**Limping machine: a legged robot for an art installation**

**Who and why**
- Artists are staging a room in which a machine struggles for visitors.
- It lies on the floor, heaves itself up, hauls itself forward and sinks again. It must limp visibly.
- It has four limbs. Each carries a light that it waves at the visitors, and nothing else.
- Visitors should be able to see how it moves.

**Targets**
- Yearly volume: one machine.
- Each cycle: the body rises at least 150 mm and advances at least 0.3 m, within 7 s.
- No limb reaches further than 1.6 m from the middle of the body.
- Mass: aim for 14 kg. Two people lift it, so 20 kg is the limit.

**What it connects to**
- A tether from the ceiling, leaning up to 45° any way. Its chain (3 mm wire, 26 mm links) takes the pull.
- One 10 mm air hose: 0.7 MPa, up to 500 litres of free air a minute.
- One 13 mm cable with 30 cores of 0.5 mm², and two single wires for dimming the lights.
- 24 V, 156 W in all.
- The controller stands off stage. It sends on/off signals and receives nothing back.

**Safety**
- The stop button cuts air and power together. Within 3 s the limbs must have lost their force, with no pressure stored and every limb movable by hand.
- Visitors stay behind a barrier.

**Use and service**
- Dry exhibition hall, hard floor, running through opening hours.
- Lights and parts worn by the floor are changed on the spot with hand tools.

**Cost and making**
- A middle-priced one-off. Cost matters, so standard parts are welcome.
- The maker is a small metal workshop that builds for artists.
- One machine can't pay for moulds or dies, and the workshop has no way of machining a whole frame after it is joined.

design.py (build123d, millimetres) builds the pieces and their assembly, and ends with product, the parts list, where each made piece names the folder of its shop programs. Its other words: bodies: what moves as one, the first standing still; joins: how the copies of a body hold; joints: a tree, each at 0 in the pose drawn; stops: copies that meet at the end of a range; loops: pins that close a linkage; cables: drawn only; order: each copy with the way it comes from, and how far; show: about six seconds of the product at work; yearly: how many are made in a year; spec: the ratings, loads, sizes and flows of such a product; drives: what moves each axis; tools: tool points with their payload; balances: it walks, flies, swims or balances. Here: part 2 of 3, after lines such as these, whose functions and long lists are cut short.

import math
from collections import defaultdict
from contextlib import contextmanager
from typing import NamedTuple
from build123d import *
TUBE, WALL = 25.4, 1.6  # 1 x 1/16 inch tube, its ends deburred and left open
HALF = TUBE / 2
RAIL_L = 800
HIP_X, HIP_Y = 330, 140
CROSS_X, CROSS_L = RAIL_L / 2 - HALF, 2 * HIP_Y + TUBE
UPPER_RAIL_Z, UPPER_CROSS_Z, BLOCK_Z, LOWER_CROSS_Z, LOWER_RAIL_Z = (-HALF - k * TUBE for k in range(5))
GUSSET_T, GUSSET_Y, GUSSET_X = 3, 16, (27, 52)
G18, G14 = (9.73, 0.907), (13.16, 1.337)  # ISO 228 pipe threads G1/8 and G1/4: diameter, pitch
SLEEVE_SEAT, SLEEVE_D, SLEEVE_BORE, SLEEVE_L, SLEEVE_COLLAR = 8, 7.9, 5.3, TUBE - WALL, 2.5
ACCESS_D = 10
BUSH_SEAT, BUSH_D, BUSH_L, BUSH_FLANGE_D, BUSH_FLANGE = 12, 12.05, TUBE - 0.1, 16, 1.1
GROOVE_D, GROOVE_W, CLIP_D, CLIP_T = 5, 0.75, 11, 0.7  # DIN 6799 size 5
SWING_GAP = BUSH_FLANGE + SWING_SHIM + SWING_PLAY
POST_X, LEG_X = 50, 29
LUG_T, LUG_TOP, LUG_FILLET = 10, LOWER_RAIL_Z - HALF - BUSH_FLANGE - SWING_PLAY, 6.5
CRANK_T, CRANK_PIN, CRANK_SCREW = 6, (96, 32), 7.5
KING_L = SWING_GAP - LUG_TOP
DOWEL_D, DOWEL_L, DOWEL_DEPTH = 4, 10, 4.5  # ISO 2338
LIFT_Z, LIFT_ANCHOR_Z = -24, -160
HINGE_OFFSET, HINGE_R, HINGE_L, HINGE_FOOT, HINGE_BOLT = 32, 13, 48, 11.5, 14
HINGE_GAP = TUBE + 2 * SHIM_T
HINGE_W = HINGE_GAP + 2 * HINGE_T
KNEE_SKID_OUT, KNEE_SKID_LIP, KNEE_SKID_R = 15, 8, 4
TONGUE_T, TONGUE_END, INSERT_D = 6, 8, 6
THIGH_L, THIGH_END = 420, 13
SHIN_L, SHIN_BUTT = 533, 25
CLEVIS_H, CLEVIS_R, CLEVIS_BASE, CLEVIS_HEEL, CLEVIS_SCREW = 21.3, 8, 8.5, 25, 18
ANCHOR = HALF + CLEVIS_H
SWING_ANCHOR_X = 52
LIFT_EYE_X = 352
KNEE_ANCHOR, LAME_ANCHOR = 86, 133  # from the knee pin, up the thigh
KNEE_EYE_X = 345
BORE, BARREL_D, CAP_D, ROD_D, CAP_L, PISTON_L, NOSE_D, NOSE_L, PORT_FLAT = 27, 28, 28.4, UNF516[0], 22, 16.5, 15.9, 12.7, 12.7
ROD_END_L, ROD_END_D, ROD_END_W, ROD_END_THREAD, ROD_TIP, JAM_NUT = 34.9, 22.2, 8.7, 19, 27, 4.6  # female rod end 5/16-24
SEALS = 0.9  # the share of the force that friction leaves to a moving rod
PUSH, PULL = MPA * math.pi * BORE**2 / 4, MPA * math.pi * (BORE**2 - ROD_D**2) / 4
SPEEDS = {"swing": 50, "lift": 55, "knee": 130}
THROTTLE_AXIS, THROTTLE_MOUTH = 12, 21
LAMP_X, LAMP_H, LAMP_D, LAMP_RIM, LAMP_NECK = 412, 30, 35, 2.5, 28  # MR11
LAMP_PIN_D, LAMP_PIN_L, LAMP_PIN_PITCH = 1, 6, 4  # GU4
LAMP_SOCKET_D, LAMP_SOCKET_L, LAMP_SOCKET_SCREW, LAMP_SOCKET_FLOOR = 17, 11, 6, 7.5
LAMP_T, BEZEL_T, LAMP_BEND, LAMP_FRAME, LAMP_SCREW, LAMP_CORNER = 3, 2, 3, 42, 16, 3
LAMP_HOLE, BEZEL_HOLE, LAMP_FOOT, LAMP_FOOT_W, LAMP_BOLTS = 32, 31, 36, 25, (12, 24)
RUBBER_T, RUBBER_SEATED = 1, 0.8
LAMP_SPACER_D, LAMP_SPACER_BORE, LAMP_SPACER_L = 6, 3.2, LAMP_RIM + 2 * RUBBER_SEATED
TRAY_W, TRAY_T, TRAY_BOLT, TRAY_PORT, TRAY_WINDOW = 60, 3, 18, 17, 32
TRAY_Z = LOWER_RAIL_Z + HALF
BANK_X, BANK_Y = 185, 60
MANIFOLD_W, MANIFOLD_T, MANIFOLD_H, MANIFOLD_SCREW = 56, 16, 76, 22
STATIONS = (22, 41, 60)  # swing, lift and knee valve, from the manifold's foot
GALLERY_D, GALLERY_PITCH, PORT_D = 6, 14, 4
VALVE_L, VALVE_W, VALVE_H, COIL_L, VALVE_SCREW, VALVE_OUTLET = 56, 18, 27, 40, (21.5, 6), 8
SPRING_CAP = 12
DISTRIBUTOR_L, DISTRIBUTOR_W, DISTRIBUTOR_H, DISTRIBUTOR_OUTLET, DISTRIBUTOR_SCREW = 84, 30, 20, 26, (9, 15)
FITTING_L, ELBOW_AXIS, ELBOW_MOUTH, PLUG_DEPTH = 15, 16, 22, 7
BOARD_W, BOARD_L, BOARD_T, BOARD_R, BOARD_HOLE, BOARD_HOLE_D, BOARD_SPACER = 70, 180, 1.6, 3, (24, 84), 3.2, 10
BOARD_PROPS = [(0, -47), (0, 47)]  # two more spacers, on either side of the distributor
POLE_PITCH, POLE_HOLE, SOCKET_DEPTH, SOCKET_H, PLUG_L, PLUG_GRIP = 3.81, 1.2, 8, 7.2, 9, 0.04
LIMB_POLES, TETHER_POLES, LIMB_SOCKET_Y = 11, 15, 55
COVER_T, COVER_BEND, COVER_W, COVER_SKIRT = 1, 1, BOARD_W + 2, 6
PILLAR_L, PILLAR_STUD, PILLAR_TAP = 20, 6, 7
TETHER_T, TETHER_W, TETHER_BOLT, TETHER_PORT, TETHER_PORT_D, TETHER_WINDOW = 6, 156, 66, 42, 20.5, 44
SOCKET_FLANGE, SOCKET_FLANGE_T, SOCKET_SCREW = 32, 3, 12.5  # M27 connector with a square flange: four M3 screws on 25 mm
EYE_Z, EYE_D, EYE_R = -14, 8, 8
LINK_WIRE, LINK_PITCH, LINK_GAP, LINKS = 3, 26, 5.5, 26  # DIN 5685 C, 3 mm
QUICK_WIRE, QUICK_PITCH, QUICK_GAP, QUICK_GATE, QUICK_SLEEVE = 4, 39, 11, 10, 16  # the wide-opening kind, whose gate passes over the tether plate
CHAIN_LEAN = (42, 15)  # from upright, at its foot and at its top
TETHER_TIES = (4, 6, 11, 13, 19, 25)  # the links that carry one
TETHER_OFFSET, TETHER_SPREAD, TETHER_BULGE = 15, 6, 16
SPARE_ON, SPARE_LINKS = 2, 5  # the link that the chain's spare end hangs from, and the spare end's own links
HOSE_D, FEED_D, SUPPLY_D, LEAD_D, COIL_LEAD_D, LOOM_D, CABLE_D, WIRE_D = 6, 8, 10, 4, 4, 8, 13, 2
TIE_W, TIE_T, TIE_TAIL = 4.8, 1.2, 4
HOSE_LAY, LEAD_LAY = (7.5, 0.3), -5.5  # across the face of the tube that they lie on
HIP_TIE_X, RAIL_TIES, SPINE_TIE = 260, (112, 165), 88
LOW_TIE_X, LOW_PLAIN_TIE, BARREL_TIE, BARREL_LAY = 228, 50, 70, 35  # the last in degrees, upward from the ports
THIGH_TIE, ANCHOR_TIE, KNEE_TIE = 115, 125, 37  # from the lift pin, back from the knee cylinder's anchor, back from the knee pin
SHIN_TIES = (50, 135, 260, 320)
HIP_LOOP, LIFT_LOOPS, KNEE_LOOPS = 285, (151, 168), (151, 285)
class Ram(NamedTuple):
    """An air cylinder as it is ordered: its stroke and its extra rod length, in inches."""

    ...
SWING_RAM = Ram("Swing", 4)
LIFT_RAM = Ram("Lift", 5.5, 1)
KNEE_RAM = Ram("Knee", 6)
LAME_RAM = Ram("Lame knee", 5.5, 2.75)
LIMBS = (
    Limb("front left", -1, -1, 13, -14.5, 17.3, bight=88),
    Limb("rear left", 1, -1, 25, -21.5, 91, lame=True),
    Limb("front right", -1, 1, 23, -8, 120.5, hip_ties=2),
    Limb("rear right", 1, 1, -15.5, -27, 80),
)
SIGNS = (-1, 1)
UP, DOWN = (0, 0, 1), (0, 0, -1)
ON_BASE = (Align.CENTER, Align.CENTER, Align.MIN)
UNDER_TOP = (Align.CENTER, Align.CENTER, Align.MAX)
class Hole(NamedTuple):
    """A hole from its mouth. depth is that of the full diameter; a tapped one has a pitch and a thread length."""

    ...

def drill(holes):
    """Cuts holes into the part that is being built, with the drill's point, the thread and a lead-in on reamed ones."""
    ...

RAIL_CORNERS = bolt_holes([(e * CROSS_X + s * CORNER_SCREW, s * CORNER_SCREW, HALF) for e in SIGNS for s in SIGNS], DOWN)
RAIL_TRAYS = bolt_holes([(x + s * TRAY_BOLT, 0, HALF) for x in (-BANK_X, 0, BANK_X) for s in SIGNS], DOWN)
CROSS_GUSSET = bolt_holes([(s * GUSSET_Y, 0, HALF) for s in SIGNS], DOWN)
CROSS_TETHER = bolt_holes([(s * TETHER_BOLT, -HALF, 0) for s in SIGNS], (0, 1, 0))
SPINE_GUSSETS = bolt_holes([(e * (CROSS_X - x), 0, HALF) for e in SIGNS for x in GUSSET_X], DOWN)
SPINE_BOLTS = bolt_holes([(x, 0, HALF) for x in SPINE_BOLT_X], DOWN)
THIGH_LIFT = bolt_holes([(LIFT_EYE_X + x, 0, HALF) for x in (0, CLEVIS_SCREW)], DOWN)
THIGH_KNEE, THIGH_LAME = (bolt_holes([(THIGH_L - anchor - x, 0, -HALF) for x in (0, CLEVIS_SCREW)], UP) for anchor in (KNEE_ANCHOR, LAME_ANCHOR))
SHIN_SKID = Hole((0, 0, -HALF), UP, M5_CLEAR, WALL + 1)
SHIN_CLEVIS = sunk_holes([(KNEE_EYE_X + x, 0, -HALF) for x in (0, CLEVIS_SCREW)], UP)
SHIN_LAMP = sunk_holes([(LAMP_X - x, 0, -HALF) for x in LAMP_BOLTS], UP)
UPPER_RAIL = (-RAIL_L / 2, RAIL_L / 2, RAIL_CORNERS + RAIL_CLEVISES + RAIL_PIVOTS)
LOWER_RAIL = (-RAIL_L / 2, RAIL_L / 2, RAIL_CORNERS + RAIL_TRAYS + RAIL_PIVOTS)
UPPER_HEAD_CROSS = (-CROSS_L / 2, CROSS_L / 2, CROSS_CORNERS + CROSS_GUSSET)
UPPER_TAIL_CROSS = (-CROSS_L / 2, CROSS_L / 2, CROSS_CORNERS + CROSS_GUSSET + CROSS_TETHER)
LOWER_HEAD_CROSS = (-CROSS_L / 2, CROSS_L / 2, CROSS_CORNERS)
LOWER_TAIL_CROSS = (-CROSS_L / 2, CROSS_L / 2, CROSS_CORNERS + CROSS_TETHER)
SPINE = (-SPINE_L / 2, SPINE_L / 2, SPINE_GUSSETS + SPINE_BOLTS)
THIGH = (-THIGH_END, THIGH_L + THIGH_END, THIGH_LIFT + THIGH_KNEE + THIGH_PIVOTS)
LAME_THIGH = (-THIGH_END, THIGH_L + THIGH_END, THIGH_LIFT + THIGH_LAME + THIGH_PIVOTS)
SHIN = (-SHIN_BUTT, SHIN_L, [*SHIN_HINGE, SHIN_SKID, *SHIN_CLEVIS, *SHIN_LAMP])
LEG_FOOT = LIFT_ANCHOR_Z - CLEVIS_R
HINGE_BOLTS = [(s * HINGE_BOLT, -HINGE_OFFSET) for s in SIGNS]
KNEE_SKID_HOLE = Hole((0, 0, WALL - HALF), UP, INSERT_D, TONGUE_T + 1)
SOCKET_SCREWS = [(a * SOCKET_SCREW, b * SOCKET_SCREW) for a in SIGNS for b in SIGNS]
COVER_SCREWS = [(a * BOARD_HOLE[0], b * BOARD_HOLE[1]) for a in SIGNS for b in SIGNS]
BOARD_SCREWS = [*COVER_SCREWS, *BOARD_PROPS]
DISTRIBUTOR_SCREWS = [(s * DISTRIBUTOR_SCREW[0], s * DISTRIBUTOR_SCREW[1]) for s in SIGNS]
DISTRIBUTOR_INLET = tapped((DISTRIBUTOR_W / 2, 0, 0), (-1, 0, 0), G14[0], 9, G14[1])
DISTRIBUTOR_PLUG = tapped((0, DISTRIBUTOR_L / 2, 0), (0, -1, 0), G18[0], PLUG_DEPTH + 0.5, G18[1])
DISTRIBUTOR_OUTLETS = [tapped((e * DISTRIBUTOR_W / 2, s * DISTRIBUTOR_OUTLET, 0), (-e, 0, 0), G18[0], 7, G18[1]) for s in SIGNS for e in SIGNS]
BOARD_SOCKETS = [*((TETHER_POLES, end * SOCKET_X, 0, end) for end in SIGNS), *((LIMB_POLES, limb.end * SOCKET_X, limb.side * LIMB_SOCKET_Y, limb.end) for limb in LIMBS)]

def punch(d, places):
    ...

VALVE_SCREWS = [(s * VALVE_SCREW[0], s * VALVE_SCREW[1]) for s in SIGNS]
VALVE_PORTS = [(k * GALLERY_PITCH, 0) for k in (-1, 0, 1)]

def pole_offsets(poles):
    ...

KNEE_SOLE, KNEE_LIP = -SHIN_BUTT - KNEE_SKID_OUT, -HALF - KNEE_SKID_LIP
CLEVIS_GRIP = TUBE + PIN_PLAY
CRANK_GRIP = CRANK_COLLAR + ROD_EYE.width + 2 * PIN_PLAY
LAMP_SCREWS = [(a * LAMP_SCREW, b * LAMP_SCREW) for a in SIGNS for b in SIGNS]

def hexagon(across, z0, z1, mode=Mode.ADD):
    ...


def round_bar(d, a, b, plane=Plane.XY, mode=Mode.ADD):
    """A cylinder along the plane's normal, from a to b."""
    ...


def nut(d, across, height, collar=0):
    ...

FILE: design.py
def make_silencer():
    with BuildPart() as part:
        round_bar(G18[0], -5, 0)
        hexagon(12, 0, 4)
        with Locations((0, 0, 4)):
            Cone(5.3, 4, 11, align=ON_BASE)
        round_bar(5, -5, 12, mode=Mode.SUBTRACT)
    return part.part


def make_gallery_plug():
    """DIN 906 R1/8, which seals in its thread."""
    with BuildPart() as part:
        round_bar(G18[0], -PLUG_DEPTH, 1)
        hexagon(5, -3, 1, Mode.SUBTRACT)
    return part.part


def make_valve():
    """A 5/3 spool valve: pressure and exhausts below, the two outlets on top, the cap of its centring springs at +x. At its centre, both outlets are open to the exhausts."""
    with BuildPart() as part:
        Box(VALVE_L, VALVE_W, VALVE_H, align=ON_BASE)
        with Locations(((VALVE_L + SPRING_CAP) / 2, 0, 2)):
            Box(SPRING_CAP, VALVE_W - 1, VALVE_H - 6, align=ON_BASE)
        round_bar(7, 3 - VALVE_L / 2, VALVE_L / 2 - 3, Plane.YZ.shift_origin((0, 0, 11)), Mode.SUBTRACT)
        drill([Hole((x, y, 0), UP, PORT_D, 10) for x, y in VALVE_PORTS] + [Hole((x, y, VALVE_H), DOWN, 3.3, VALVE_H) for x, y in VALVE_SCREWS])
        drill([hole for s in SIGNS for hole in (Hole((s * VALVE_OUTLET, 0, VALVE_H), DOWN, G18[0], 7), Hole((s * VALVE_OUTLET, 0, VALVE_H), DOWN, PORT_D, 15))])
    return part.part


def make_valve_coil():
    """Both pilot solenoids of a valve in one housing, with their two manual overrides and the grommet of their three-core lead."""
    x = -VALVE_L / 2
    with BuildPart() as part:
        with Locations((x - (COIL_L - 4) / 2, 0, 1)):
            Box(COIL_L - 4, VALVE_W - 1, VALVE_H - 2, align=ON_BASE)
        fillet(part.edges().filter_by(Axis.X), 2.5)
        for back in (6, 14):
            round_bar(5, VALVE_H - 1, VALVE_H + 0.5, Plane.XY.shift_origin((x - back, 0, 0)))
        round_bar(7, x - COIL_L, x - COIL_L + 4, Plane.YZ.shift_origin((0, 0, VALVE_H / 2)))
    return part.part


def make_board_socket(poles):
    """A keyed header, its mouth toward +x, its pins on x = 0."""
    width = poles * POLE_PITCH + 1.4
    with BuildPart() as part:
        with Locations((-1.2, 0, 0)):
            Box(SOCKET_DEPTH + 1.2, width, SOCKET_H, align=(Align.MIN, Align.CENTER, Align.MIN))
        with Locations((SOCKET_DEPTH, 0, 0.9)):
            Box(6.6, width - 1.6, SOCKET_H - 1.8, align=(Align.MAX, Align.CENTER, Align.MIN), mode=Mode.SUBTRACT)
        with Locations((SOCKET_DEPTH, width / 2 - 1.3, 0.9)):
            Box(6.6, 1, 1.2, align=(Align.MAX, Align.CENTER, Align.MIN))
        with Locations(*((0, y, 0) for y in pole_offsets(poles))):
            Cylinder(0.55, 3.4, align=UNDER_TOP)
    return part.part


def make_board_plug(poles):
    """A screw-terminal plug, in its socket's coordinates."""
    width = poles * POLE_PITCH + 1.4
    with BuildPart() as part:
        with Locations((SOCKET_DEPTH, 0, 0)):
            Box(PLUG_L, width - 1.4, 11, align=(Align.MIN, Align.CENTER, Align.MIN))
        with Locations((SOCKET_DEPTH, 0, 0.9 - PLUG_GRIP / 2)):
            Box(6.4, width - 1.6, SOCKET_H - 1.8 + PLUG_GRIP, align=(Align.MAX, Align.CENTER, Align.MIN))
        with Locations((SOCKET_DEPTH, width / 2 - 1.3, 0.8)):
            Box(6.6, 1.2, 1.4, align=(Align.MAX, Align.CENTER, Align.MIN), mode=Mode.SUBTRACT)
        with Locations(*((SOCKET_DEPTH + PLUG_L / 2, y, 11) for y in pole_offsets(poles))):
            Cylinder(1.3, 2, align=UNDER_TOP, mode=Mode.SUBTRACT)
    return part.part


BULKHEAD_IN, BULKHEAD_OUT = 14, 24


def make_bulkhead_union():
    """Push-in at both ends, M20 x 1 through the plate. Its hexagon lies between the tail cross members, which keep it from turning while the nut is tightened outside."""
    with BuildPart() as part:
        round_bar(20, 0, BULKHEAD_OUT - 3)
        hexagon(24, -5, 0)
        round_bar(18, 3 - BULKHEAD_IN, -5)
        round_bar(15, -BULKHEAD_IN, BULKHEAD_OUT)
        round_bar(SUPPLY_D + 0.2, -BULKHEAD_IN, BULKHEAD_OUT, mode=Mode.SUBTRACT)
    return part.part


def make_panel_nut():
    return nut(20, 24, 5)


SOCKET_BACK, SOCKET_MOUTH, PLUG_RING, PLUG_AXIS, PLUG_MOUTH = 16, 15, 7, 35, 34


def make_tether_socket():
    """A keyed M27 connector. Its back centres it in the plate, and the screws of its flange keep it from turning."""
    with BuildPart() as part:
        with BuildSketch():
            RectangleRounded(SOCKET_FLANGE, SOCKET_FLANGE, 3)
            punch(3.2, SOCKET_SCREWS)
        extrude(amount=SOCKET_FLANGE_T)
        round_bar(20, -SOCKET_BACK, 0)
        round_bar(27, SOCKET_FLANGE_T, SOCKET_MOUTH)
        round_bar(21, PLUG_RING - 1, SOCKET_MOUTH, mode=Mode.SUBTRACT)
        with Locations((10, 0, PLUG_RING - 1)):
            Box(2, 2, 9, align=ON_BASE)
    return part.part


def make_tether_plug():
    """Angled, with a coupling ring and a cable gland toward +x."""
    with BuildPart() as part:
        round_bar(31, PLUG_RING, 22)
        round_bar(27, PLUG_RING, SOCKET_MOUTH + 0.2, mode=Mode.SUBTRACT)
        round_bar(20.8, PLUG_RING, 22)
        with Locations((10, 0, PLUG_RING - 1)):
            Box(2.4, 2.4, 9.2, align=ON_BASE, mode=Mode.SUBTRACT)
        round_bar(25, 22, PLUG_AXIS + 12)
        branch = Plane.YZ.shift_origin((0, 0, PLUG_AXIS))
        round_bar(22, 0, PLUG_MOUTH - 10, branch)
        with BuildSketch(branch.offset(PLUG_MOUTH - 10)):
            RegularPolygon(10.5, 6, major_radius=False)
        extrude(amount=10)
    return part.part


def make_lamp():
    """MR11: the rim on z = 0, the reflector and its neck below, the burner inside."""
    r = LAMP_D / 2
    with BuildPart() as part:
        with BuildSketch(Plane.XZ):
            with BuildLine():
                Polyline((r - 3, 0), (r - 3, LAMP_RIM), (r, LAMP_RIM), (r, 0), (r - 2, 0))
                ThreePointArc((r - 2, 0), (12.2, -9.5), (6, -17))
                Polyline((6, -17), (5.5, -LAMP_NECK), (0, -LAMP_NECK), (0, -4), (2, -5), (3, -7), (3, -16), (5.3, -16))
                ThreePointArc((5.3, -16), (11.3, -9), (r - 3, 0))
            make_face()
        revolve(axis=Axis.Z)
        with Locations(*((s * LAMP_PIN_PITCH / 2, 0, -LAMP_NECK) for s in SIGNS)):
            Cylinder(LAMP_PIN_D / 2, LAMP_PIN_L, align=UNDER_TOP)
    return part.part


def make_lamp_glass():
    """The cover glass, which comes cemented into the lamp's rim."""
    with BuildPart() as part:
        round_bar(LAMP_D - 6, 0.5, LAMP_RIM - 0.5)
    return part.part


def make_lamp_socket():
    """On its back at z = 0, with two sunk screw holes on 12 mm."""
    with BuildPart() as part:
        round_bar(LAMP_SOCKET_D, 0, LAMP_SOCKET_L)
        with Locations(*((s * LAMP_PIN_PITCH / 2, 0, LAMP_SOCKET_L) for s in SIGNS)):
            Cylinder(LAMP_PIN_D / 2, LAMP_PIN_L + 1, align=UNDER_TOP, mode=Mode.SUBTRACT)
        for s in SIGNS:
            screw = Plane.XY.shift_origin((0, s * LAMP_SOCKET_SCREW, 0))
            round_bar(3.2, 0, LAMP_SOCKET_FLOOR, screw, Mode.SUBTRACT)
            round_bar(6, LAMP_SOCKET_FLOOR, LAMP_SOCKET_L, screw, Mode.SUBTRACT)
    return part.part


def chain_frames():
    """From the quick link upward, a frame at the lower bearing point of each link, z along the link."""
    at, frames = Vector(0, 0, 0), []
    for k in range(LINKS + 1):
        lean = CHAIN_LEAN[1] + (CHAIN_LEAN[0] - CHAIN_LEAN[1]) * (1 - k / LINKS) ** 3
        frames.append(Pos(at) * Rot(0, lean, 0))
        at += Vector(math.sin(math.radians(lean)), 0, math.cos(math.radians(lean))) * ((LINK_PITCH if k else QUICK_PITCH) - 0.15)
    return frames


def link(wire, pitch, gap):
    r = (gap + wire) / 2
    with BuildPart() as part:
        with BuildLine(Plane.XZ) as path:
            Line((r, gap / 2), (r, pitch - gap / 2))
            ThreePointArc((r, pitch - gap / 2), (0, pitch + wire / 2), (-r, pitch - gap / 2))
            Line((-r, pitch - gap / 2), (-r, gap / 2))
            ThreePointArc((-r, gap / 2), (0, -wire / 2), (r, gap / 2))
        with BuildSketch(Plane((r, 0, gap / 2))):
            Circle(wire / 2)
        sweep(path=path.wire())
    return part.part


def make_chain_link():
    return link(LINK_WIRE, LINK_PITCH, LINK_GAP)


def make_quick_link():
    oval = link(QUICK_WIRE, QUICK_PITCH, QUICK_GAP)
    with BuildPart() as part:
        add(oval)
        with BuildSketch(Plane((-(QUICK_GAP + QUICK_WIRE) / 2, 0, (QUICK_PITCH - QUICK_GATE) / 2))):
            RegularPolygon(3.2, 6, major_radius=False)
        extrude(amount=QUICK_SLEEVE)
    return part.part


def tie(inside, head):
    """A cable tie about x, drawn round the (y, z) points inside, with its head and cut tail toward -y."""
    with BuildPart() as part:
        with BuildSketch(Plane.YZ):
            held = Polygon(*inside, align=None, mode=Mode.PRIVATE)
            offset(held, TIE_T, mode=Mode.ADD)
            with Locations(head):
                Rectangle(4.5, 5.5, align=(Align.MAX, Align.MAX))
                Rectangle(4.5 + TIE_TAIL, TIE_T, align=(Align.MAX, Align.MAX))
            add(held, mode=Mode.SUBTRACT)
        extrude(amount=TIE_W / 2, both=True)
    return part.part


def tube_tie(*over):
    return tie([(-HALF, HALF), (-HALF, -HALF), (HALF, -HALF), *((HALF + y, z) for y, z in over), (HALF, HALF)], (-HALF - TIE_T / 2, HALF))


def make_hose_tie():
    return tube_tie((LEAD_D + 0.4, LEAD_LAY - 1.5), (HOSE_D + 0.5, HOSE_LAY[1] - 1), (HOSE_D + 0.5, HOSE_LAY[0] + 2))


def make_lead_tie():
    return tube_tie((LEAD_D + 0.4, LEAD_LAY - 1.5), (LEAD_D + 0.4, LEAD_LAY + 1))


def pair_tie(d):
    """Holds two of diameter d side by side."""
    return tube_tie((d / 2, -d - 0.6), (0.8 * d + 0.4, -0.9 * d - 0.4), (d + 0.4, -0.6 * d), (d + 0.4, 0.6 * d), (0.8 * d + 0.4, 0.9 * d + 0.4), (d / 2, d + 0.6))


def make_loom_tie():
    return pair_tie(LOOM_D)


def make_rail_tie():
    return pair_tie(HOSE_D)


def make_barrel_tie():
    """Round a lift cylinder and the hose to its front port."""
    r, hose = BARREL_D / 2, (BARREL_D + HOSE_D) / 2
    with BuildPart() as part:
        with BuildSketch(Plane.YZ):
            with BuildLine():
                lean = math.degrees(math.acos((r - HOSE_D / 2 - 0.3) / hose))
                big, small = CenterArc((0, 0), r, lean, 360 - 2 * lean), CenterArc((hose, 0), HOSE_D / 2 + 0.3, -lean, 2 * lean)
                Line(big @ 1, small @ 0)
                Line(small @ 1, big @ 0)
            held = make_face(mode=Mode.PRIVATE)
            offset(held, TIE_T, mode=Mode.ADD)
            with Locations((-r - TIE_T / 2, 0)):
                Rectangle(4.5, 5.5, align=(Align.MAX, Align.CENTER))
            add(held, mode=Mode.SUBTRACT)
        extrude(amount=TIE_W / 2, both=True)
    return part.part


def make_plain_tie():
    return tube_tie()


def make_tether_tie():
    """Round one link, the air hose and the cable."""
    w, far, wide = LINK_GAP / 2 + LINK_WIRE, -TETHER_OFFSET - CABLE_D / 2 - 0.4, TETHER_SPREAD + CABLE_D / 2 + 0.4
    return tie([(w, -1.6), (w, 1.6), (-TETHER_OFFSET + 2.5, wide), (far + 3, wide), (far, wide - 3), (far, 3 - wide), (far + 3, -wide), (-TETHER_OFFSET + 2.5, -wide)], (far - TIE_T / 2, 3))


# ---------------------------------------------------------------- the limbs' motion


class Drive(NamedTuple):
    """A cylinder across a hinge, in the hinge's plane: its anchor, and its rod's eye at angle 0. way is +1 if pushing raises the angle."""

    ram: Ram
    anchor: tuple
    eye: tuple
    way: int

    def span(self, angle):
        """From the anchor to the eye, as a complex number."""
        return complex(*self.eye) * complex(math.cos(math.radians(angle)), math.sin(math.radians(angle))) - complex(*self.anchor)

    def angle(self, length):
        a, b = math.hypot(*self.anchor), math.hypot(*self.eye)
        between = self.way * math.acos((a * a + b * b - length**2) / (2 * a * b))
        return math.degrees(math.atan2(*self.anchor[::-1]) + between - math.atan2(*self.eye[::-1]))

    @property
    def angles(self):
        """The hinge's angles, in steps through the whole stroke."""
        return sorted(self.angle(self.ram.shut + self.ram.stroke * k / 20) for k in range(21))

    def lever(self, angle):
        return abs((complex(*self.anchor).conjugate() * self.span(angle)).imag) / abs(self.span(angle))

    def tilt(self, angle):
        return math.degrees(math.atan2(self.span(angle).imag, self.span(angle).real))


def drives_of(limb):
    knee_ram, anchor = (LAME_RAM, LAME_ANCHOR) if limb.lame else (KNEE_RAM, KNEE_ANCHOR)
    return {
        "swing": Drive(SWING_RAM, (ANCHOR, SWING_ANCHOR_X - HIP_X), (CRANK_PIN[0], -CRANK_PIN[1]), 1),
        "lift": Drive(LIFT_RAM, (-HINGE_OFFSET, LIFT_ANCHOR_Z - LIFT_Z), (LIFT_EYE_X, -ANCHOR), 1),
        "knee": Drive(knee_ram, (-anchor, ANCHOR), (KNEE_EYE_X, ANCHOR - HINGE_OFFSET), -1),
    }


def links_of(limb):
    """The frames of knuckle, thigh and shin, in the frame's coordinates."""
    hip = Pos(limb.end * HIP_X, limb.side * HIP_Y, 0) * Rot(0, 0, 90 * limb.side - limb.hand * limb.swing)
    thigh = hip * Pos(POST_X + HINGE_OFFSET, 0, LIFT_Z) * Rot(0, -limb.lift, 0)
    return hip, thigh, thigh * Pos(THIGH_L, 0, 0) * Rot(0, -limb.knee, 0) * Pos(0, 0, -HINGE_OFFSET)


def spot(frame, *xyz):
    return (frame * Pos(*xyz)).position


def way(frame, *xyz):
    return (spot(frame, *xyz) - frame.position).normalized()


def facing(origin, z, x=None):
    return Plane(origin, x_dir=x, z_dir=z).location


def stance():
    shins, up = [links_of(LIMBS[k])[2] for k in (0, 1, 3)], Vector(UP)
    corners = [(KNEE_SOLE + KNEE_SKID_R, s * HALF, z) for s in SIGNS for z in (KNEE_LIP + KNEE_SKID_R, HALF - KNEE_SKID_R)]

    def lowest(shin):
        across = way(shin, 0, 1, 0)
        return min((spot(shin, *corner) for corner in corners), key=up.dot) - (up - across * up.dot(across)).normalized() * KNEE_SKID_R

    for _ in range(4):
        a, b, c = map(lowest, shins)
        up = (b - a).cross(c - a).normalized()
    return facing(up * up.dot(a), up, Vector(1, 0, 0) - up * up.X).inverse()


FRAME = stance()

# ---------------------------------------------------------------- places, in the order of assembly

places, bodies, order = defaultdict(list), defaultdict(list, frame=[]), []
joints, loops, stops, drives, joins, cables = [], [], [], [], [], []
benches = [order]
FLIP = Rot(180, 0, 0)


def place(piece, body, at):
    places[piece].append(at)
    bodies[body].append(copy := f"{piece}-{len(places[piece])}")
    return copy


def fit(piece, body, at, come=UP, travel=30):
    """Places a copy, which comes from the side come of its own frame. Like copies that come the same way share a step."""
    copy, side, steps = place(piece, body, at), [round(v, 6) for v in way(at, *come)], benches[-1]
    if steps and steps[-1].get("from") == side and steps[-1]["put"][0].rpartition("-")[0] == piece:
        steps[-1]["put"].append(copy)
    else:
        steps.append({"put": [copy], "from": side, "travel": travel})
    return copy


@contextmanager
def bench(name, come=None, travel=None, path=None):
    """What is fitted inside is built aside, and then put on as one."""
    benches.append([])
    yield
    steps = benches.pop()
    benches[-1] += [{"group": name, "steps": steps}, {"put": ["@" + name], **({"path": path} if path else {"from": list(come), "travel": travel})}]


def seats(at, holes):
    return [at * hole.mouth for hole in holes if hole.d == SLEEVE_SEAT]


def sunk_seats(at, holes):
    return [at * hole.mouth * Pos(0, 0, WALL - TUBE) for hole in holes if hole.d == ACCESS_D]


def fit_tube(piece, body, at, holes, sleeves="Sleeve"):
    """A tube with its sleeves and bushes."""
    copy = fit(piece, body, at)
    for seat in seats(at, holes):
        joins.append([fit(sleeves, body, seat), copy, "press"])
    for hole in holes:
        if hole.d == BUSH_SEAT:
            joins.append([fit("Pivot bush", body, at * hole.mouth), copy, "press"])
    return copy


def screws(body, mouths, length, washer=False, d=5, sunk=0, kind="Screw"):
    for mouth in mouths * washer:
        fit("Washer M5", body, mouth, travel=5)
    for mouth in mouths:
        fit(f"{kind} M{d}x{length}", body, mouth * Pos(0, 0, washer), travel=length + sunk + 2)


def lock_nuts(body, mouths, grip, washer=False):
    """On the far end of bolts that pass through grip."""
    ends = [mouth * Pos(0, 0, -grip) * FLIP for mouth in mouths]
    for end in ends * washer:
        fit("Washer M5", body, end, travel=13)
    for end in ends:
        fit("Lock nut M5", body, end * Pos(0, 0, washer), travel=12)


def plate_bolts(body, mouths, thickness):
    """Through a plate and the tube under it."""
    screws(body, [mouth * Pos(0, 0, thickness) for mouth in mouths], 40)
    lock_nuts(body, mouths, TUBE, washer=True)


def e_clip(body, pin, at, come):
    joins.append([fit("E-clip", body, facing(at.position, way(at, *UP), -come), (-1, 0, 0), 14), pin, "snap"])


def cylinder_pin(piece, body, fork, eye, axis, come):
    """Pressed into the copy fork at eye, its head toward axis; the clip is pushed on from the side come."""
    head = facing(eye + axis * HALF, axis)
    joins.append([pin := fit(piece, body, head, travel=32), fork, "press"])
    e_clip(body, pin, head * Pos(0, 0, -CLEVIS_GRIP - GROOVE_W + 0.025), come)


def pivot_nut(body, face):
    """Draws a pivot pin's shoulder against its plate."""
    fit("Washer M6", body, face, travel=14)
    fit("Lock nut M6", body, face * Pos(0, 0, 1.6), travel=14)


def handed(limb):
    """Turns a hinge so that its screw heads lie on the outer side."""
    return Rot(0, 0, 90 + 90 * limb.hand)


def lift_pin(limb):
    return FRAME * links_of(limb)[0] * Pos(POST_X + HINGE_OFFSET, 0, LIFT_Z) * Rot(0, 90, 0) * handed(limb)


def build_knuckle(limb):
    """Hangs on its king pin in the lower rail, with the outer half of the lift hinge."""
    hip, body = FRAME * links_of(limb)[0], f"{limb.name} knuckle"
    with bench(body, way(hip, 1, 0, 0), 80):
        knuckle = fit("Knuckle", body, hip)
        joins.append([fit("Dowel", body, hip * Pos(POST_X, 0, SWING_GAP - DOWEL_DEPTH)), knuckle, "press"])
        benches[-1].append({"put": [place(piece, body, hip * Pos(LEG_X, 0, LEG_FOOT)) for piece in ("Buffer stud", "Post buffer")], "from": way(hip, *DOWN), "travel": 30})
        open_hinge(f"{limb.name} lift", body, lift_pin(limb))
    fit("King pin", body, hip * Pos(0, 0, LUG_TOP + KING_L / 2), travel=60)
    pivot_nut(body, hip * Pos(0, 0, LUG_TOP - LUG_T) * FLIP)


def build_frame():
    """The upper rails go down over the king pins, which line up their bushes with the lower ones before the corner screws go in."""
    lower, upper = FRAME * FLIP, FRAME
    crosses = {}
    for end, name, holes in ((-1, "Lower head cross member", LOWER_HEAD_CROSS[2]), (1, "Lower tail cross member", LOWER_TAIL_CROSS[2])):
        crosses[name] = lower * Pos(end * CROSS_X, 0, -LOWER_CROSS_Z) * Rot(0, 0, 90)
    rails = [lower * Pos(0, s * HIP_Y, -LOWER_RAIL_Z) for s in SIGNS]
    for at in rails:
        fit_tube("Lower rail", "frame", at, LOWER_RAIL[2])
    for (name, at), holes in zip(crosses.items(), (LOWER_HEAD_CROSS[2], LOWER_TAIL_CROSS[2])):
        with bench(name.lower(), way(FRAME, *UP), 40):
            fit_tube(name, "frame", at, holes)
    for x in SIGNS:
        for y in SIGNS:
            fit("Corner block", "frame", FRAME * Pos(x * CROSS_X, y * HIP_Y, BLOCK_Z))
    screws("frame", [seat for at in rails for seat in seats(at, RAIL_CORNERS)], 65, washer=True)

    for end in SIGNS:
        with bench(f"valve bank {end}", way(FRAME, *UP), 120):
            build_valve_bank(end)
    with bench("board tray", way(FRAME, *UP), 120):
        build_board_tray()
    mouths = [seat for at in rails for seat in seats(at, RAIL_TRAYS)]
    screws("frame", mouths, 40, washer=True)
    lock_nuts("frame", mouths, TUBE + TRAY_T)

    with bench("spine", way(FRAME, *UP), 60):
        spine = upper * Pos(0, 0, UPPER_CROSS_Z)
        fit_tube("Spine", "frame", spine, SPINE[2])
        mouths = seats(spine, SPINE_GUSSETS)
        for end, name, holes in ((-1, "Upper head cross member", UPPER_HEAD_CROSS[2]), (1, "Upper tail cross member", UPPER_TAIL_CROSS[2])):
            crosses[name] = upper * Pos(end * CROSS_X, 0, UPPER_CROSS_Z) * Rot(0, 0, 90)
            fit_tube(name, "frame", crosses[name], holes)
            mouths += seats(crosses[name], CROSS_GUSSET)
        for end in SIGNS:
            fit("Spine gusset", "frame", upper * Pos(end * CROSS_X, 0, -TUBE) * Rot(0, 0, 90 - 90 * end))
        plate_bolts("frame", mouths, GUSSET_T)
        screws("frame", seats(spine, SPINE_BOLTS), 35, washer=True)
        lock_nuts("frame", seats(spine, SPINE_BOLTS), TUBE, washer=True)
    for limb in LIMBS:
        build_knuckle(limb)
    rails = [upper_rail(side) for side in SIGNS]
    for side, at in zip(SIGNS, rails):
        with bench(f"upper rail {side}", way(FRAME, *UP), 60):
            fit_tube("Upper rail", "frame", at, UPPER_RAIL[2])
    screws("frame", [seat for at in rails for seat in seats(at, RAIL_CORNERS)], 65, washer=True)

    plate_copy = fit("Tether plate", "frame", FRAME * facing((RAIL_L / 2, 0, BLOCK_Z), (1, 0, 0), (0, 1, 0)), travel=40)
    plate_bolts("frame", [seat for name, at in crosses.items() if "tail" in name for seat in seats(at, CROSS_TETHER)], TETHER_T)
    fit("Bulkhead union", "frame", BULKHEAD, DOWN, 55)
    fit("Panel nut", "frame", BULKHEAD * Pos(0, 0, TETHER_T))
    fit("Tether socket", "frame", CONNECTOR)
    screws("frame", [CONNECTOR * Pos(x, y, SOCKET_FLANGE_T) for x, y in SOCKET_SCREWS], 8, d=3, sunk=SOCKET_MOUTH)
    return plate_copy


def lower_rail(side):
    return FRAME * Pos(0, side * HIP_Y, LOWER_RAIL_Z)


def upper_rail(side):
    return FRAME * Pos(0, side * HIP_Y, UPPER_RAIL_Z) * Rot(0, 0, 90 + 90 * side)


BULKHEAD = FRAME * facing((RAIL_L / 2, TETHER_PORT, BLOCK_Z), (1, 0, 0), (0, 1, 0))
CONNECTOR = FRAME * facing((RAIL_L / 2 + TETHER_T, -TETHER_PORT, BLOCK_Z), (1, 0, 0), DOWN)  # the plug's gland points down, into the cable's loop
DISTRIBUTOR = FRAME * Pos(0, 0, TRAY_Z - DISTRIBUTOR_H / 2)
BOARD = FRAME * Pos(0, 0, TRAY_Z + TRAY_T + BOARD_SPACER)
SOCKETS = [BOARD * Pos(x, y, BOARD_T) * Rot(0, 0, 90 - 90 * end) for _, x, y, end in BOARD_SOCKETS]


def valve_frames(limb):
    """Swing, lift and knee valve: x toward the hip, z outward."""
    y = limb.side * (BANK_Y + MANIFOLD_T / 2 + RUBBER_SEATED)
    return [FRAME * facing((limb.end * BANK_X, y, TRAY_Z + TRAY_T + z), (0, limb.side, 0), (limb.end, 0, 0)) for z in STATIONS]


def feed_elbow(limb):
    return FRAME * facing((limb.end * BANK_X, limb.side * BANK_Y, TRAY_Z + TRAY_T), DOWN, (-limb.end, 0, 0))


def build_valve_bank(end):
    fit("Valve tray", "frame", FRAME * Pos(end * BANK_X, 0, TRAY_Z))
    for limb in (limb for limb in LIMBS if limb.end == end):
        manifold = FRAME * Pos(end * BANK_X, limb.side * BANK_Y, TRAY_Z + TRAY_T) * Rot(0, 0, 90 - 90 * limb.side)
        fit("Manifold", "frame", manifold)
        screws("frame", [manifold * Pos(s * MANIFOLD_SCREW, 0, -TRAY_T) * FLIP for s in SIGNS], 10)
        fit("Feed elbow", "frame", feed_elbow(limb))
        for s in SIGNS:
            fit("Silencer", "frame", manifold * Pos(s * GALLERY_PITCH, 0, MANIFOLD_H))
        for valve in valve_frames(limb):
            fit("Valve gasket", "frame", valve * Pos(0, 0, -RUBBER_SEATED))
            benches[-1].append({"put": [place("Valve", "frame", valve), place("Valve coil", "frame", valve)], "from": list(way(valve, *UP)), "travel": 60})
            screws("frame", [valve * Pos(x, y, VALVE_H) for x, y in VALVE_SCREWS], 35, d=3)
            for s in SIGNS:
                fit("Valve fitting", "frame", valve * Pos(s * VALVE_OUTLET, 0, VALVE_H))

def build_board_tray():
    tray = FRAME * Pos(0, 0, TRAY_Z)
    fit("Board tray", "frame", tray)
    for x, y in BOARD_SCREWS:
        fit("Board spacer", "frame", tray * Pos(x, y, TRAY_T))
    screws("frame", [tray * Pos(x, y, 0) * FLIP for x, y in BOARD_SCREWS], 8, d=3)
    fit("Distributor", "frame", DISTRIBUTOR, DOWN)
    screws("frame", [tray * Pos(x, y, TRAY_T) for x, y in DISTRIBUTOR_SCREWS], 10)
    fit("Inlet fitting", "frame", DISTRIBUTOR * DISTRIBUTOR_INLET.mouth)
    fit("Gallery plug", "frame", DISTRIBUTOR * DISTRIBUTOR_PLUG.mouth)
    for hole in DISTRIBUTOR_OUTLETS:
        fit("Feed fitting", "frame", DISTRIBUTOR * hole.mouth)


def build_board():
    """Board and cover slide in between the rails of the finished frame, and come out the same way."""
    sideways = [way(FRAME, *UP) * (COVER_SKIRT - 0.5), way(FRAME, 0, -1, 0) * 300]
    kinds = ["Loom" if poles == TETHER_POLES else "Limb" for poles, *_ in BOARD_SOCKETS]
    with bench("driver board", path=sideways):
        board = fit("Driver board", "frame", BOARD)
        sockets = [fit(f"{kind} socket", "frame", at) for kind, at in zip(kinds, SOCKETS)]
    joins.extend([socket, board, "solder"] for socket in sockets)
    top = BOARD * Pos(0, 0, BOARD_T)
    screws("frame", [top * Pos(x, y, 0) for x, y in BOARD_PROPS], 6, d=3)
    for x, y in COVER_SCREWS:
        fit("Board pillar", "frame", top * Pos(x, y, 0), travel=70)
    joins.extend([fit(f"{kind} plug", "frame", at, (1, 0, 0)), socket, "press"] for kind, at, socket in zip(kinds, SOCKETS, sockets))
    order.append({"put": [place("Board cover", "frame", top * Pos(0, 0, PILLAR_L))], "path": sideways})
    screws("frame", [top * Pos(x, y, PILLAR_L + COVER_T) for x, y in COVER_SCREWS], 6, d=3)


def hinge_face(pin, side, y):
    return pin * facing((0, side * y, 0), (0, side, 0), (-side, 0, 0))


def hinge_bolts(pin):
    return [pin * facing((x, HINGE_W / 2, z), (0, 1, 0)) for x, z in HINGE_BOLTS]


def open_hinge(name, body, pin):
    """The outer plate with its bolts, shim and pin goes on as one. pin: a frame on the pin, x along the member that carries the plates, y outward, z away from that member."""
    with bench(f"{name} cheek", way(pin, 0, 1, 0), 50):
        fit("Hinge plate", body, hinge_face(pin, 1, HINGE_GAP / 2))
        for mouth in hinge_bolts(pin):
            fit("Shoulder screw", body, mouth, travel=47)
        fit("Hinge shim", body, hinge_face(pin, 1, HALF), DOWN, 42)
        fit("Hinge pin", body, hinge_face(pin, 1, 0), DOWN)
        pivot_nut(body, hinge_face(pin, 1, HINGE_W / 2))


def shut_hinge(body, pin):
    """The inner shim and plate go onto the bolts and the pin, once the thigh is on."""
    fit("Hinge shim", body, hinge_face(pin, -1, HALF), travel=16)
    fit("Hinge plate", body, hinge_face(pin, -1, HINGE_GAP / 2), travel=16)
    lock_nuts(body, hinge_bolts(pin), HINGE_W, washer=True)
    pivot_nut(body, hinge_face(pin, -1, HINGE_W / 2))


def fit_ram(name, ram, anchor, eye, ports, outlets):
    """A cylinder from anchor to eye, its ports facing ports. outlets: the way that each throttle's hose leaves. Gives its frame and its throttles' frames."""
    along = (eye - anchor).normalized()
    at = facing(anchor, along.cross(ports), along)
    tip = at * Pos((eye - anchor).length, 0, 0)
    pair = [place(f"{ram.name} barrel", f"{name} barrel", at), place(f"{ram.name} piston rod", f"{name} rod", tip)]
    benches[-1].append({"put": pair})
    fit("Jam nut", f"{name} rod", tip * facing((-ROD_END_L - JAM_NUT, 0, 0), (1, 0, 0)))
    fit("Rod end", f"{name} rod", tip, (1, 0, 0))
    throttles = [facing(spot(at, x, PORT_FLAT, 0), ports, outlet) for x, outlet in zip(ram.ports, outlets)]
    for throttle in throttles:
        fit("Throttle", f"{name} barrel", throttle)
    return at, throttles, pair


def add_axis(limb, kind, parent, child, at, axis, barrel, pair):
    """A hinge, and the cylinder that closes a loop across it."""
    name, drive, angle = f"{limb.name} {kind}", drives_of(limb)[kind], getattr(limb, kind)
    length, angles = abs(drive.span(angle)), drive.angles
    tilts, levers = [drive.tilt(a) - drive.tilt(angle) for a in angles], [drive.lever(a) / 1000 for a in angles]
    travel = [round(drive.ram.shut - length + s, 2) for s in (0, drive.ram.stroke)]
    joints.extend([
        {"name": name, "type": "hinge", "on": parent, "moves": child, "at": at, "axis": axis, "range": [math.ceil(10 * (angles[0] - angle)) / 10, math.floor(10 * (angles[-1] - angle)) / 10]},
        {"name": f"{name} anchor", "type": "hinge", "on": parent, "moves": f"{name} barrel", "at": barrel.position, "axis": axis, "range": [round(min(tilts), 2), round(max(tilts), 2)]},
        {"name": f"{name} stroke", "type": "slide", "on": f"{name} barrel", "moves": f"{name} rod", "at": spot(barrel, drive.ram.ports[1], 0, 0), "axis": way(barrel, 1, 0, 0), "range": travel},
    ])
    loops.append({"between": [f"{name} rod", child], "at": spot(barrel, length, 0, 0), "axis": axis})
    stops.extend({"joint": f"{name} stroke", "at": end, "between": pair[::-1]} for end in travel)
    # Peak: the pushing force at stall, on the longest lever. A rod is held at an end of its stroke by the pressure, and is free when the coils are off.
    # Rated: the moving pull on the mean lever. The true torque varies with the angle, and is 12 N m at a straight knee
    drives.append({"joint": name, "by": pair, "rated": round(SEALS * PULL * sum(levers) / len(levers)), "peak": round(PUSH * max(levers)), "speed": SPEEDS[kind], "brake": False})


def build_limb(limb):
    """Gives the frames of its three cylinders and of their throttles."""
    hip, thigh, shin = (FRAME * at for at in links_of(limb))
    knuckle_body, thigh_body, shin_body = (f"{limb.name} {link}" for link in ("knuckle", "thigh", "shin"))
    knee_ram, knee_anchor = drives_of(limb)["knee"].ram, drives_of(limb)["knee"].anchor[0]
    up, inward, across = way(FRAME, *UP), way(hip, 0, limb.hand, 0), way(hip, 0, -1, 0)
    knee = shin * Pos(0, 0, HINGE_OFFSET) * handed(limb)

    def thrust_washer(x, outer):
        """Lies opposite the bush's flange. It goes on the pin before the thigh where that is the outer side, and else after it."""
        if outer == (limb.hand > 0):
            fit("Thrust washer", thigh_body, thigh * facing((x, -HALF, 0), (0, -1, 0), (1, 0, 0)), DOWN if outer else UP, 45 if outer else 18)

    thrust_washer(0, outer=True)
    with bench(f"{limb.name} thigh", inward, 45):
        fit_tube("Lame thigh" if limb.lame else "Thigh", thigh_body, thigh, (LAME_THIGH if limb.lame else THIGH)[2])
        lift_clevis, knee_clevis = thigh * Pos(LIFT_EYE_X, 0, -HALF) * Rot(0, 180, 0), thigh * Pos(THIGH_L + knee_anchor, 0, HALF)
        lift_fork = fit("Clevis bracket", thigh_body, lift_clevis)
        # The barrel of a straight knee lies over these two. Their heads are low, so that its piston ends the stroke even in a cylinder at its longest
        screws(thigh_body, seats(thigh, THIGH_LIFT), 35, washer=True, kind="Button screw")
        knee_fork = fit("Anchor bracket", thigh_body, knee_clevis)
        screws(thigh_body, seats(thigh, THIGH_LAME if limb.lame else THIGH_KNEE), 35, washer=True)
    thrust_washer(0, outer=False)
    shut_hinge(knuckle_body, lift_pin(limb))

    shin_clevis = shin * Pos(KNEE_EYE_X, 0, HALF) * Rot(0, 0, 180)
    with bench(f"{limb.name} shin", -inward, 45):
        fit_tube("Shin", shin_body, shin, SHIN[2], "Hinge sleeve")
        shin_fork = fit("Clevis bracket", shin_body, shin_clevis)
        screws(shin_body, sunk_seats(shin, SHIN_CLEVIS), 10, sunk=TUBE)
        open_hinge(f"{limb.name} knee", shin_body, knee)
        thrust_washer(THIGH_L, outer=True)
    thrust_washer(THIGH_L, outer=False)
    shut_hinge(shin_body, knee)
    with bench(f"{limb.name} knee skid", path=[way(shin, -1, 0, 0) * (SHIN_BUTT + TONGUE_END + 1), way(shin, *DOWN) * 40]):
        skid = fit("Knee skid", shin_body, shin)
        joins.append([fit("Skid insert", shin_body, shin * KNEE_SKID_HOLE.mouth, travel=10), skid, "press"])
    fit("Skid screw", shin_body, shin * SHIN_SKID.mouth, travel=10)

    crank = hip * Pos(0, 0, SWING_GAP + CRANK_T / 2) * Rot(90 - 90 * limb.hand, 0, 0) * Pos(0, 0, -CRANK_T / 2)
    crank_pin = hip * Pos(CRANK_PIN[0], limb.hand * CRANK_PIN[1], SWING_GAP)
    fit("Shim ring", "frame", hip * Pos(0, 0, BUSH_FLANGE))
    with bench(f"{limb.name} crank", up, 40):
        fit("Swing crank", knuckle_body, crank)
        stud = fit("Crank pin", knuckle_body, crank_pin, DOWN)
        fit("Lock nut M8", knuckle_body, crank_pin * Pos(0, 0, CRANK_T))
    screws(knuckle_body, [hip * Pos(POST_X + s * CRANK_SCREW, 0, SWING_GAP + CRANK_T) for s in SIGNS], 16)
    pivot_nut(knuckle_body, hip * Pos(0, 0, SWING_GAP + CRANK_T))

    rams = {}
    swing_clevis = FRAME * facing((limb.end * SWING_ANCHOR_X, limb.side * (HIP_Y + HALF), UPPER_RAIL_Z), (0, limb.side, 0), (limb.end, 0, 0))
    anchor, eye = spot(swing_clevis, 0, 0, CLEVIS_H), spot(crank_pin, 0, 0, UPPER_RAIL_Z - SWING_GAP)
    back = (anchor - eye).normalized()
    with bench(f"{limb.name} swing cylinder", -up, 30):
        rams["swing"] = fit_ram(f"{limb.name} swing", SWING_RAM, anchor, eye, -up, (back, back))
        cylinder_pin("Anchor pin", "frame", fit("Anchor bracket", "frame", swing_clevis, DOWN), anchor, up, way(swing_clevis, *UP))
    screws("frame", [swing_clevis * Pos(-x, 0, -TUBE) * FLIP for x in (0, CLEVIS_SCREW)], 35, washer=True)
    e_clip(knuckle_body, stud, crank_pin * Pos(0, 0, -CRANK_GRIP - GROOVE_W + 0.025), inward)

    anchor, eye = spot(hip, POST_X, 0, LIFT_ANCHOR_Z), spot(lift_clevis, 0, 0, CLEVIS_H)
    back = (anchor - eye).normalized()
    with bench(f"{limb.name} lift cylinder", way(hip, 1, 0, -3), 55):
        rams["lift"] = fit_ram(f"{limb.name} lift", LIFT_RAM, anchor, eye, inward, (back, back))
    cylinder_pin("Anchor pin", knuckle_body, copy_at("Knuckle", hip), anchor, -inward, -up)
    cylinder_pin("Clevis pin", thigh_body, lift_fork, eye, -inward, way(thigh, *DOWN))

    anchor, eye = spot(knee_clevis, 0, 0, CLEVIS_H), spot(shin_clevis, 0, 0, CLEVIS_H)
    back = (anchor - eye).normalized()
    away = back.cross(across)
    with bench(f"{limb.name} knee cylinder", (way(thigh, *UP) + way(shin, *UP)).normalized(), 45):
        rams["knee"] = fit_ram(f"{limb.name} knee", knee_ram, anchor, eye, inward, ((back + away * 0.6).normalized(), back))
    cylinder_pin("Anchor pin", thigh_body, knee_fork, anchor, -inward, way(thigh, -1, 0, 0))
    cylinder_pin("Clevis pin", shin_body, shin_fork, eye, -inward, way(shin, *UP))
    build_lamp(shin_body, shin)

    for kind, parent, child, at, axis in (
        ("swing", "frame", knuckle_body, spot(hip, 0, 0, UPPER_RAIL_Z), up * -limb.hand),
        ("lift", knuckle_body, thigh_body, thigh.position, across),
        ("knee", thigh_body, shin_body, knee.position, across),
    ):
        add_axis(limb, kind, parent, child, at, axis, rams[kind][0], rams[kind][2])
    return rams


def lamp_seat(shin):
    """The front face of the bracket, z toward the shin's tip."""
    return shin * facing((LAMP_X + LAMP_T, 0, HALF + LAMP_H), (1, 0, 0), (0, 1, 0))


def socket_seat(shin):
    """The inner face of the bracket's heel."""
    return lamp_seat(shin) * Pos(0, 0, -LAMP_T - LAMP_FOOT)


def build_lamp(body, shin):
    """The socket's screws go in through the lamp's opening. A lamp is changed from the front, and the socket stays."""
    fit("Lamp bracket", body, shin * Pos(LAMP_X, 0, HALF))
    screws(body, sunk_seats(shin, SHIN_LAMP), 12, sunk=TUBE)
    lock_nuts(body, sunk_seats(shin, SHIN_LAMP), WALL + LAMP_T)
    seat, heel = lamp_seat(shin), socket_seat(shin)
    fit("Lamp socket", body, heel, travel=45)
    screws(body, [heel * Pos(0, s * LAMP_SOCKET_SCREW, LAMP_SOCKET_FLOOR) for s in SIGNS], 16, d=3, sunk=LAMP_FOOT)
    for s in SIGNS:
        order.append({"put": [place("Lock nut M3", body, heel * Pos(0, s * LAMP_SOCKET_SCREW, -LAMP_T) * FLIP)], "path": [way(heel, *DOWN) * 7, way(heel, -1, 0, 0) * 50]})
    gasket = fit("Lamp gasket", body, seat)
    for x, y in LAMP_SCREWS:
        fit("Lamp spacer", body, seat * Pos(x, y, 0))
    lamp, glass = (place(piece, body, seat * Pos(0, 0, RUBBER_SEATED)) for piece in ("Lamp", "Lamp glass"))
    order.append({"put": [lamp, glass], "from": way(seat, *UP), "travel": 60})
    # The gasket's stretch only centres the lamp; it is the bezel that clamps it
    joins.append([lamp, gasket, "press"])
    fit("Lamp gasket", body, seat * Pos(0, 0, LAMP_SPACER_L - RUBBER_T))
    fit("Lamp bezel", body, seat * Pos(0, 0, LAMP_SPACER_L))
    screws(body, [seat * Pos(x, y, LAMP_SPACER_L + BEZEL_T) for x, y in LAMP_SCREWS], 16, d=3)
    for x, y in LAMP_SCREWS:
        order.append({"put": [place("Lock nut M3", body, seat * Pos(x, y, -LAMP_T) * FLIP)], "path": [way(seat, *DOWN) * 10, way(seat, x, 0, 0) * 50]})


def tie_on(piece, body, at, held):
    copy = place(piece, body, at)
    joins.append([copy, held, "tie"])
    order.append({"put": [copy], "in_place": "tied"})


CHAIN = FRAME * Pos(RAIL_L / 2 - 0.1, 0, EYE_Z + EYE_D / 2 - 0.1)


def build_tether(eye):
    fit("Tether plug", "frame", CONNECTOR)
    links = []
    for k, at in enumerate(chain_frames()):
        links.append(place("Chain link" if k else "Quick link", "frame", CHAIN * at * Rot(0, 0, 90 * (k % 2))))
        joins.append([links[-1], links[-2] if k else eye, "linked"])
        order.append({"put": [links[-1]], "in_place": "opened"})
    # The spare end is hooked over the lower side of one link, and hangs plumb.
    hook, above = spot(CHAIN * chain_frames()[SPARE_ON], 0, 0, LINK_PITCH / 2), links[SPARE_ON]
    for k in range(SPARE_LINKS):
        at = Pos(hook) * Pos(0, 0, -LINK_WIRE / 2 - k * (LINK_PITCH - 0.15)) * Rot(0, 0, 90 * (k + 1)) * FLIP
        joins.append([hanging := place("Chain link", "frame", at), above, "linked"])
        order.append({"put": [above := hanging], "in_place": "opened"})
    for k in TETHER_TIES:
        tie_on("Tether tie", "frame", CHAIN * chain_frames()[k] * facing((0, 0, LINK_PITCH / 2), (0, -1, 0), UP), links[k])


# ---------------------------------------------------------------- hoses and leads


def marks(body, frame, mirror=(1, 1, 1)):
    """Gives a function that makes a cable's waypoint from a place and a heading in frame, mirrored for the limb's hand."""

    def mark(at, heading=(1, 0, 0)):
        at, heading = ([m * v for m, v in zip(mirror, xyz)] for xyz in (at, heading))
        return [body, spot(frame, *at), way(frame, *heading)]

    return mark


def span(start, end):
    """The curve between two waypoints, as near to an arc as their headings allow."""
    (_, a, leaving), (_, b, arriving) = start, end
    handle = (b - a).length / 3 / math.cos(math.radians(leaving.get_angle(arriving)) / 4) ** 2
    return Edge.make_bezier(a, a + leaving * handle, b - arriving * handle, b)


def midway(start, end):
    return [end[0], span(start, end) @ 0.5, span(start, end) % 0.5]


def slack(start, middle, end, length, toward):
    """A free loop across a joint: its middle hangs out until the loop has its length."""
    while span(start, middle).length + span(middle, end).length < length:
        middle = [middle[0], middle[1] + toward, middle[2]]
    return [start, middle, end]


def lay(d, *through):
    """Turns get a waypoint in their middle."""
    points = [through[0]]
    for start, end in zip(through, through[1:]):
        points += [midway(start, end), end] if start[2].get_angle(end[2]) > 25 else [end]
    cables.append({"d": d, "finish": "black rubber", "through": points})


def copy_at(piece, at):
    return f"{piece}-{1 + min(range(len(places[piece])), key=lambda k: (places[piece][k].position - at.position).length)}"


def strap(tie, body, tube, at, face, across):
    """A tie round the tube at at, with what it holds on the given face."""
    tie_on(tie, body, facing(at.position, across, face.cross(across)), copy_at(*tube))


def route_limb(limb, rams):
    """Two hoses from each valve to its cylinder, a lead from the limb's plug to each coil, and one to the lamp."""
    hip, thigh, shin = (FRAME * at for at in links_of(limb))
    name, hand = limb.name, (1, limb.hand, 1)
    # On the frame x runs toward the hip and y outward; on the limb y runs toward the middle of the body.
    frame = marks("frame", FRAME, (limb.end, limb.side, 1))
    on_knuckle, on_thigh, on_shin = (marks(f"{name} {link}", at, hand) for link, at in (("knuckle", hip), ("thigh", thigh), ("shin", shin)))
    on_lift, on_knee = (marks(f"{name} {kind} barrel", rams[kind][0], (1, 1, limb.hand)) for kind in ("lift", "knee"))
    valves = dict(zip(rams, valve_frames(limb)))
    outlet = {kind: [marks("frame", at)((s * VALVE_OUTLET, 0, VALVE_H + FITTING_L - 2), UP) for s in SIGNS] for kind, at in valves.items()}
    rear, front = ({kind: marks(f"{name} {kind} barrel", ram[1][k])((THROTTLE_MOUTH - 2, 0, THROTTLE_AXIS), (-1, 0, 0)) for kind, ram in rams.items()} for k in (0, 1))
    up, outward, inward = way(FRAME, *UP), way(FRAME, 0, limb.side, 0), way(hip, 0, limb.hand, 0)
    anchor = THIGH_L + drives_of(limb)["knee"].anchor[0]
    thigh_ties = (THIGH_TIE, anchor - ANCHOR_TIE)

    rail, thigh_tube = ("Upper rail", upper_rail(limb.side)), ("Lame thigh" if limb.lame else "Thigh", thigh)
    for tie, x in (*(("Hose tie", HIP_TIE_X - 2 * k * TIE_W) for k in range(limb.hip_ties)), *(("Lead tie", x) for x in RAIL_TIES)):
        strap(tie, "frame", rail, FRAME * Pos(limb.end * x, limb.side * HIP_Y, UPPER_RAIL_Z), -up, outward)
    for tie, x in (*(("Hose tie", x) for x in thigh_ties), ("Lead tie", THIGH_L - KNEE_TIE)):
        strap(tie, f"{name} thigh", thigh_tube, thigh * Pos(x, 0, 0), inward, way(thigh, *UP))
    for x in SHIN_TIES:
        strap("Lead tie", f"{name} shin", ("Shin", shin), shin * Pos(x, 0, 0), inward, way(shin, *UP))

    def under_rail(x, d, across):
        return frame((x, HIP_Y + across, -TUBE - d / 2 - 0.1))

    def beside(link, x, d, across):
        return link((x, HALF + d / 2 + 0.1, across))

    def over_hip(d, across):
        start, end = under_rail(HIP_TIE_X, d, across), beside(on_thigh, thigh_ties[0], d, across)
        middle = on_knuckle((74, 29 + 1.25 * across, -55), (1, 0.25, 0.1))
        return [*slack(start, middle, end, HIP_LOOP - across, -up), beside(on_thigh, thigh_ties[1], d, across)]

    lay(HOSE_D, outlet["swing"][0], frame((119, 163, -105), (-6, 1, -3)), frame((24, 166, -68), UP), rear["swing"])
    lay(HOSE_D, outlet["swing"][1], frame((184, 138, -77), (-1, 2, 0)), frame((161, 183, -57), (0, 4, 3.3)), front["swing"])

    # The lift hoses drape over the lower rail and are tied under it, so that their free loops begin near the swing axis. These lie level, above the buffers.
    tied = [frame((LOW_TIE_X, HIP_Y + s * (HOSE_D / 2 + 0.4), LOWER_RAIL_Z - HALF - HOSE_D / 2 - 0.3)) for s in SIGNS]
    lean, lies = math.radians(BARREL_LAY), (BARREL_D + HOSE_D) / 2 + 0.1
    on_barrel = on_lift((BARREL_TIE, lies * math.cos(lean), lies * math.sin(lean)))
    strap("Rail tie", "frame", ("Lower rail", lower_rail(limb.side)), lower_rail(limb.side) * Pos(limb.end * LOW_TIE_X, 0, 0), -up, outward)
    tie_on("Barrel tie", f"{name} lift barrel", rams["lift"][0] * Pos(BARREL_TIE, 0, 0) * Rot(limb.hand * BARREL_LAY, 0, 0), rams["lift"][2][0])
    round_post, behind = (0.2, -3, -1), way(hip, -7, 0, 1)
    lay(HOSE_D, outlet["lift"][1], frame((160, 192, -109), (0, -1, -2)), *slack(tied[1], on_knuckle((4, 49, -160), round_post), rear["lift"], LIFT_LOOPS[0], behind))
    lay(HOSE_D, outlet["lift"][0], frame((140, 167, -94), (-0.5, 1, -4)), frame((180, 151, -146), (2, -1, 0)),
        *slack(tied[0], on_knuckle((-1, 46, -145), round_post), on_lift((10, 19, 11)), LIFT_LOOPS[1], behind), on_barrel, front["lift"])

    *to_thigh, last = over_hip(HOSE_D, HOSE_LAY[0])
    lay(HOSE_D, outlet["knee"][0], frame((216, HIP_Y + HOSE_LAY[0], -31)), *to_thigh, *slack(last, midway(last, rear["knee"]), rear["knee"], KNEE_LOOPS[0], way(thigh, 0, 3 * limb.hand, -1)))
    *to_thigh, last = over_hip(HOSE_D, HOSE_LAY[1])
    lay(HOSE_D, outlet["knee"][1], frame((225, HIP_Y + HOSE_LAY[1], -31), (1, 0, 0.1)), *to_thigh, *slack(last, on_knee((24, 39, -23), (1, 0.2, 0.2)), on_knee((120, 28, 0)), KNEE_LOOPS[1], inward), front["knee"])

    # Three poles for each valve, and the outermost two for the lamp
    plug = marks("frame", SOCKETS[2 + LIMBS.index(limb)], (1, limb.hand, 1))
    leads = [plug((SOCKET_DEPTH + PLUG_L, pole * POLE_PITCH, 4.5)) for pole in (-4, -1, 2, 4.5)]
    for lead, valve in zip(leads, reversed(valves.values())):
        lay(COIL_LEAD_D, lead, marks("frame", valve)((-VALVE_L / 2 - COIL_L, 0, VALVE_H / 2)))
    knee_loop = marks(f"{name} thigh", thigh * Pos(THIGH_L, 0, 0) * Rot(0, -limb.knee / 2, 0), hand)((8, limb.bight, -12), (1, 0, -0.3))
    lay(
        LEAD_D,
        leads[3],
        *(under_rail(x, LEAD_D, LEAD_LAY) for x in RAIL_TIES),
        *over_hip(LEAD_D, LEAD_LAY),
        beside(on_thigh, THIGH_L - KNEE_TIE, LEAD_D, LEAD_LAY),
        knee_loop,
        *(beside(on_shin, x, LEAD_D, LEAD_LAY) for x in SHIN_TIES),
        on_shin((LAMP_X - 44, 30, 24), (0.5, 0, 1)),
        marks(f"{name} shin", socket_seat(shin), (limb.hand, 1, 1))((LAMP_SOCKET_D / 2, 0, LAMP_SOCKET_L / 2), (-1, 0, 0)),
    )
    lay(FEED_D, frame((DISTRIBUTOR_W / 2 + FITTING_L - 2, DISTRIBUTOR_OUTLET, TRAY_Z - DISTRIBUTOR_H / 2)), marks("frame", feed_elbow(limb))((ELBOW_MOUTH - 2, 0, ELBOW_AXIS), (-1, 0, 0)))
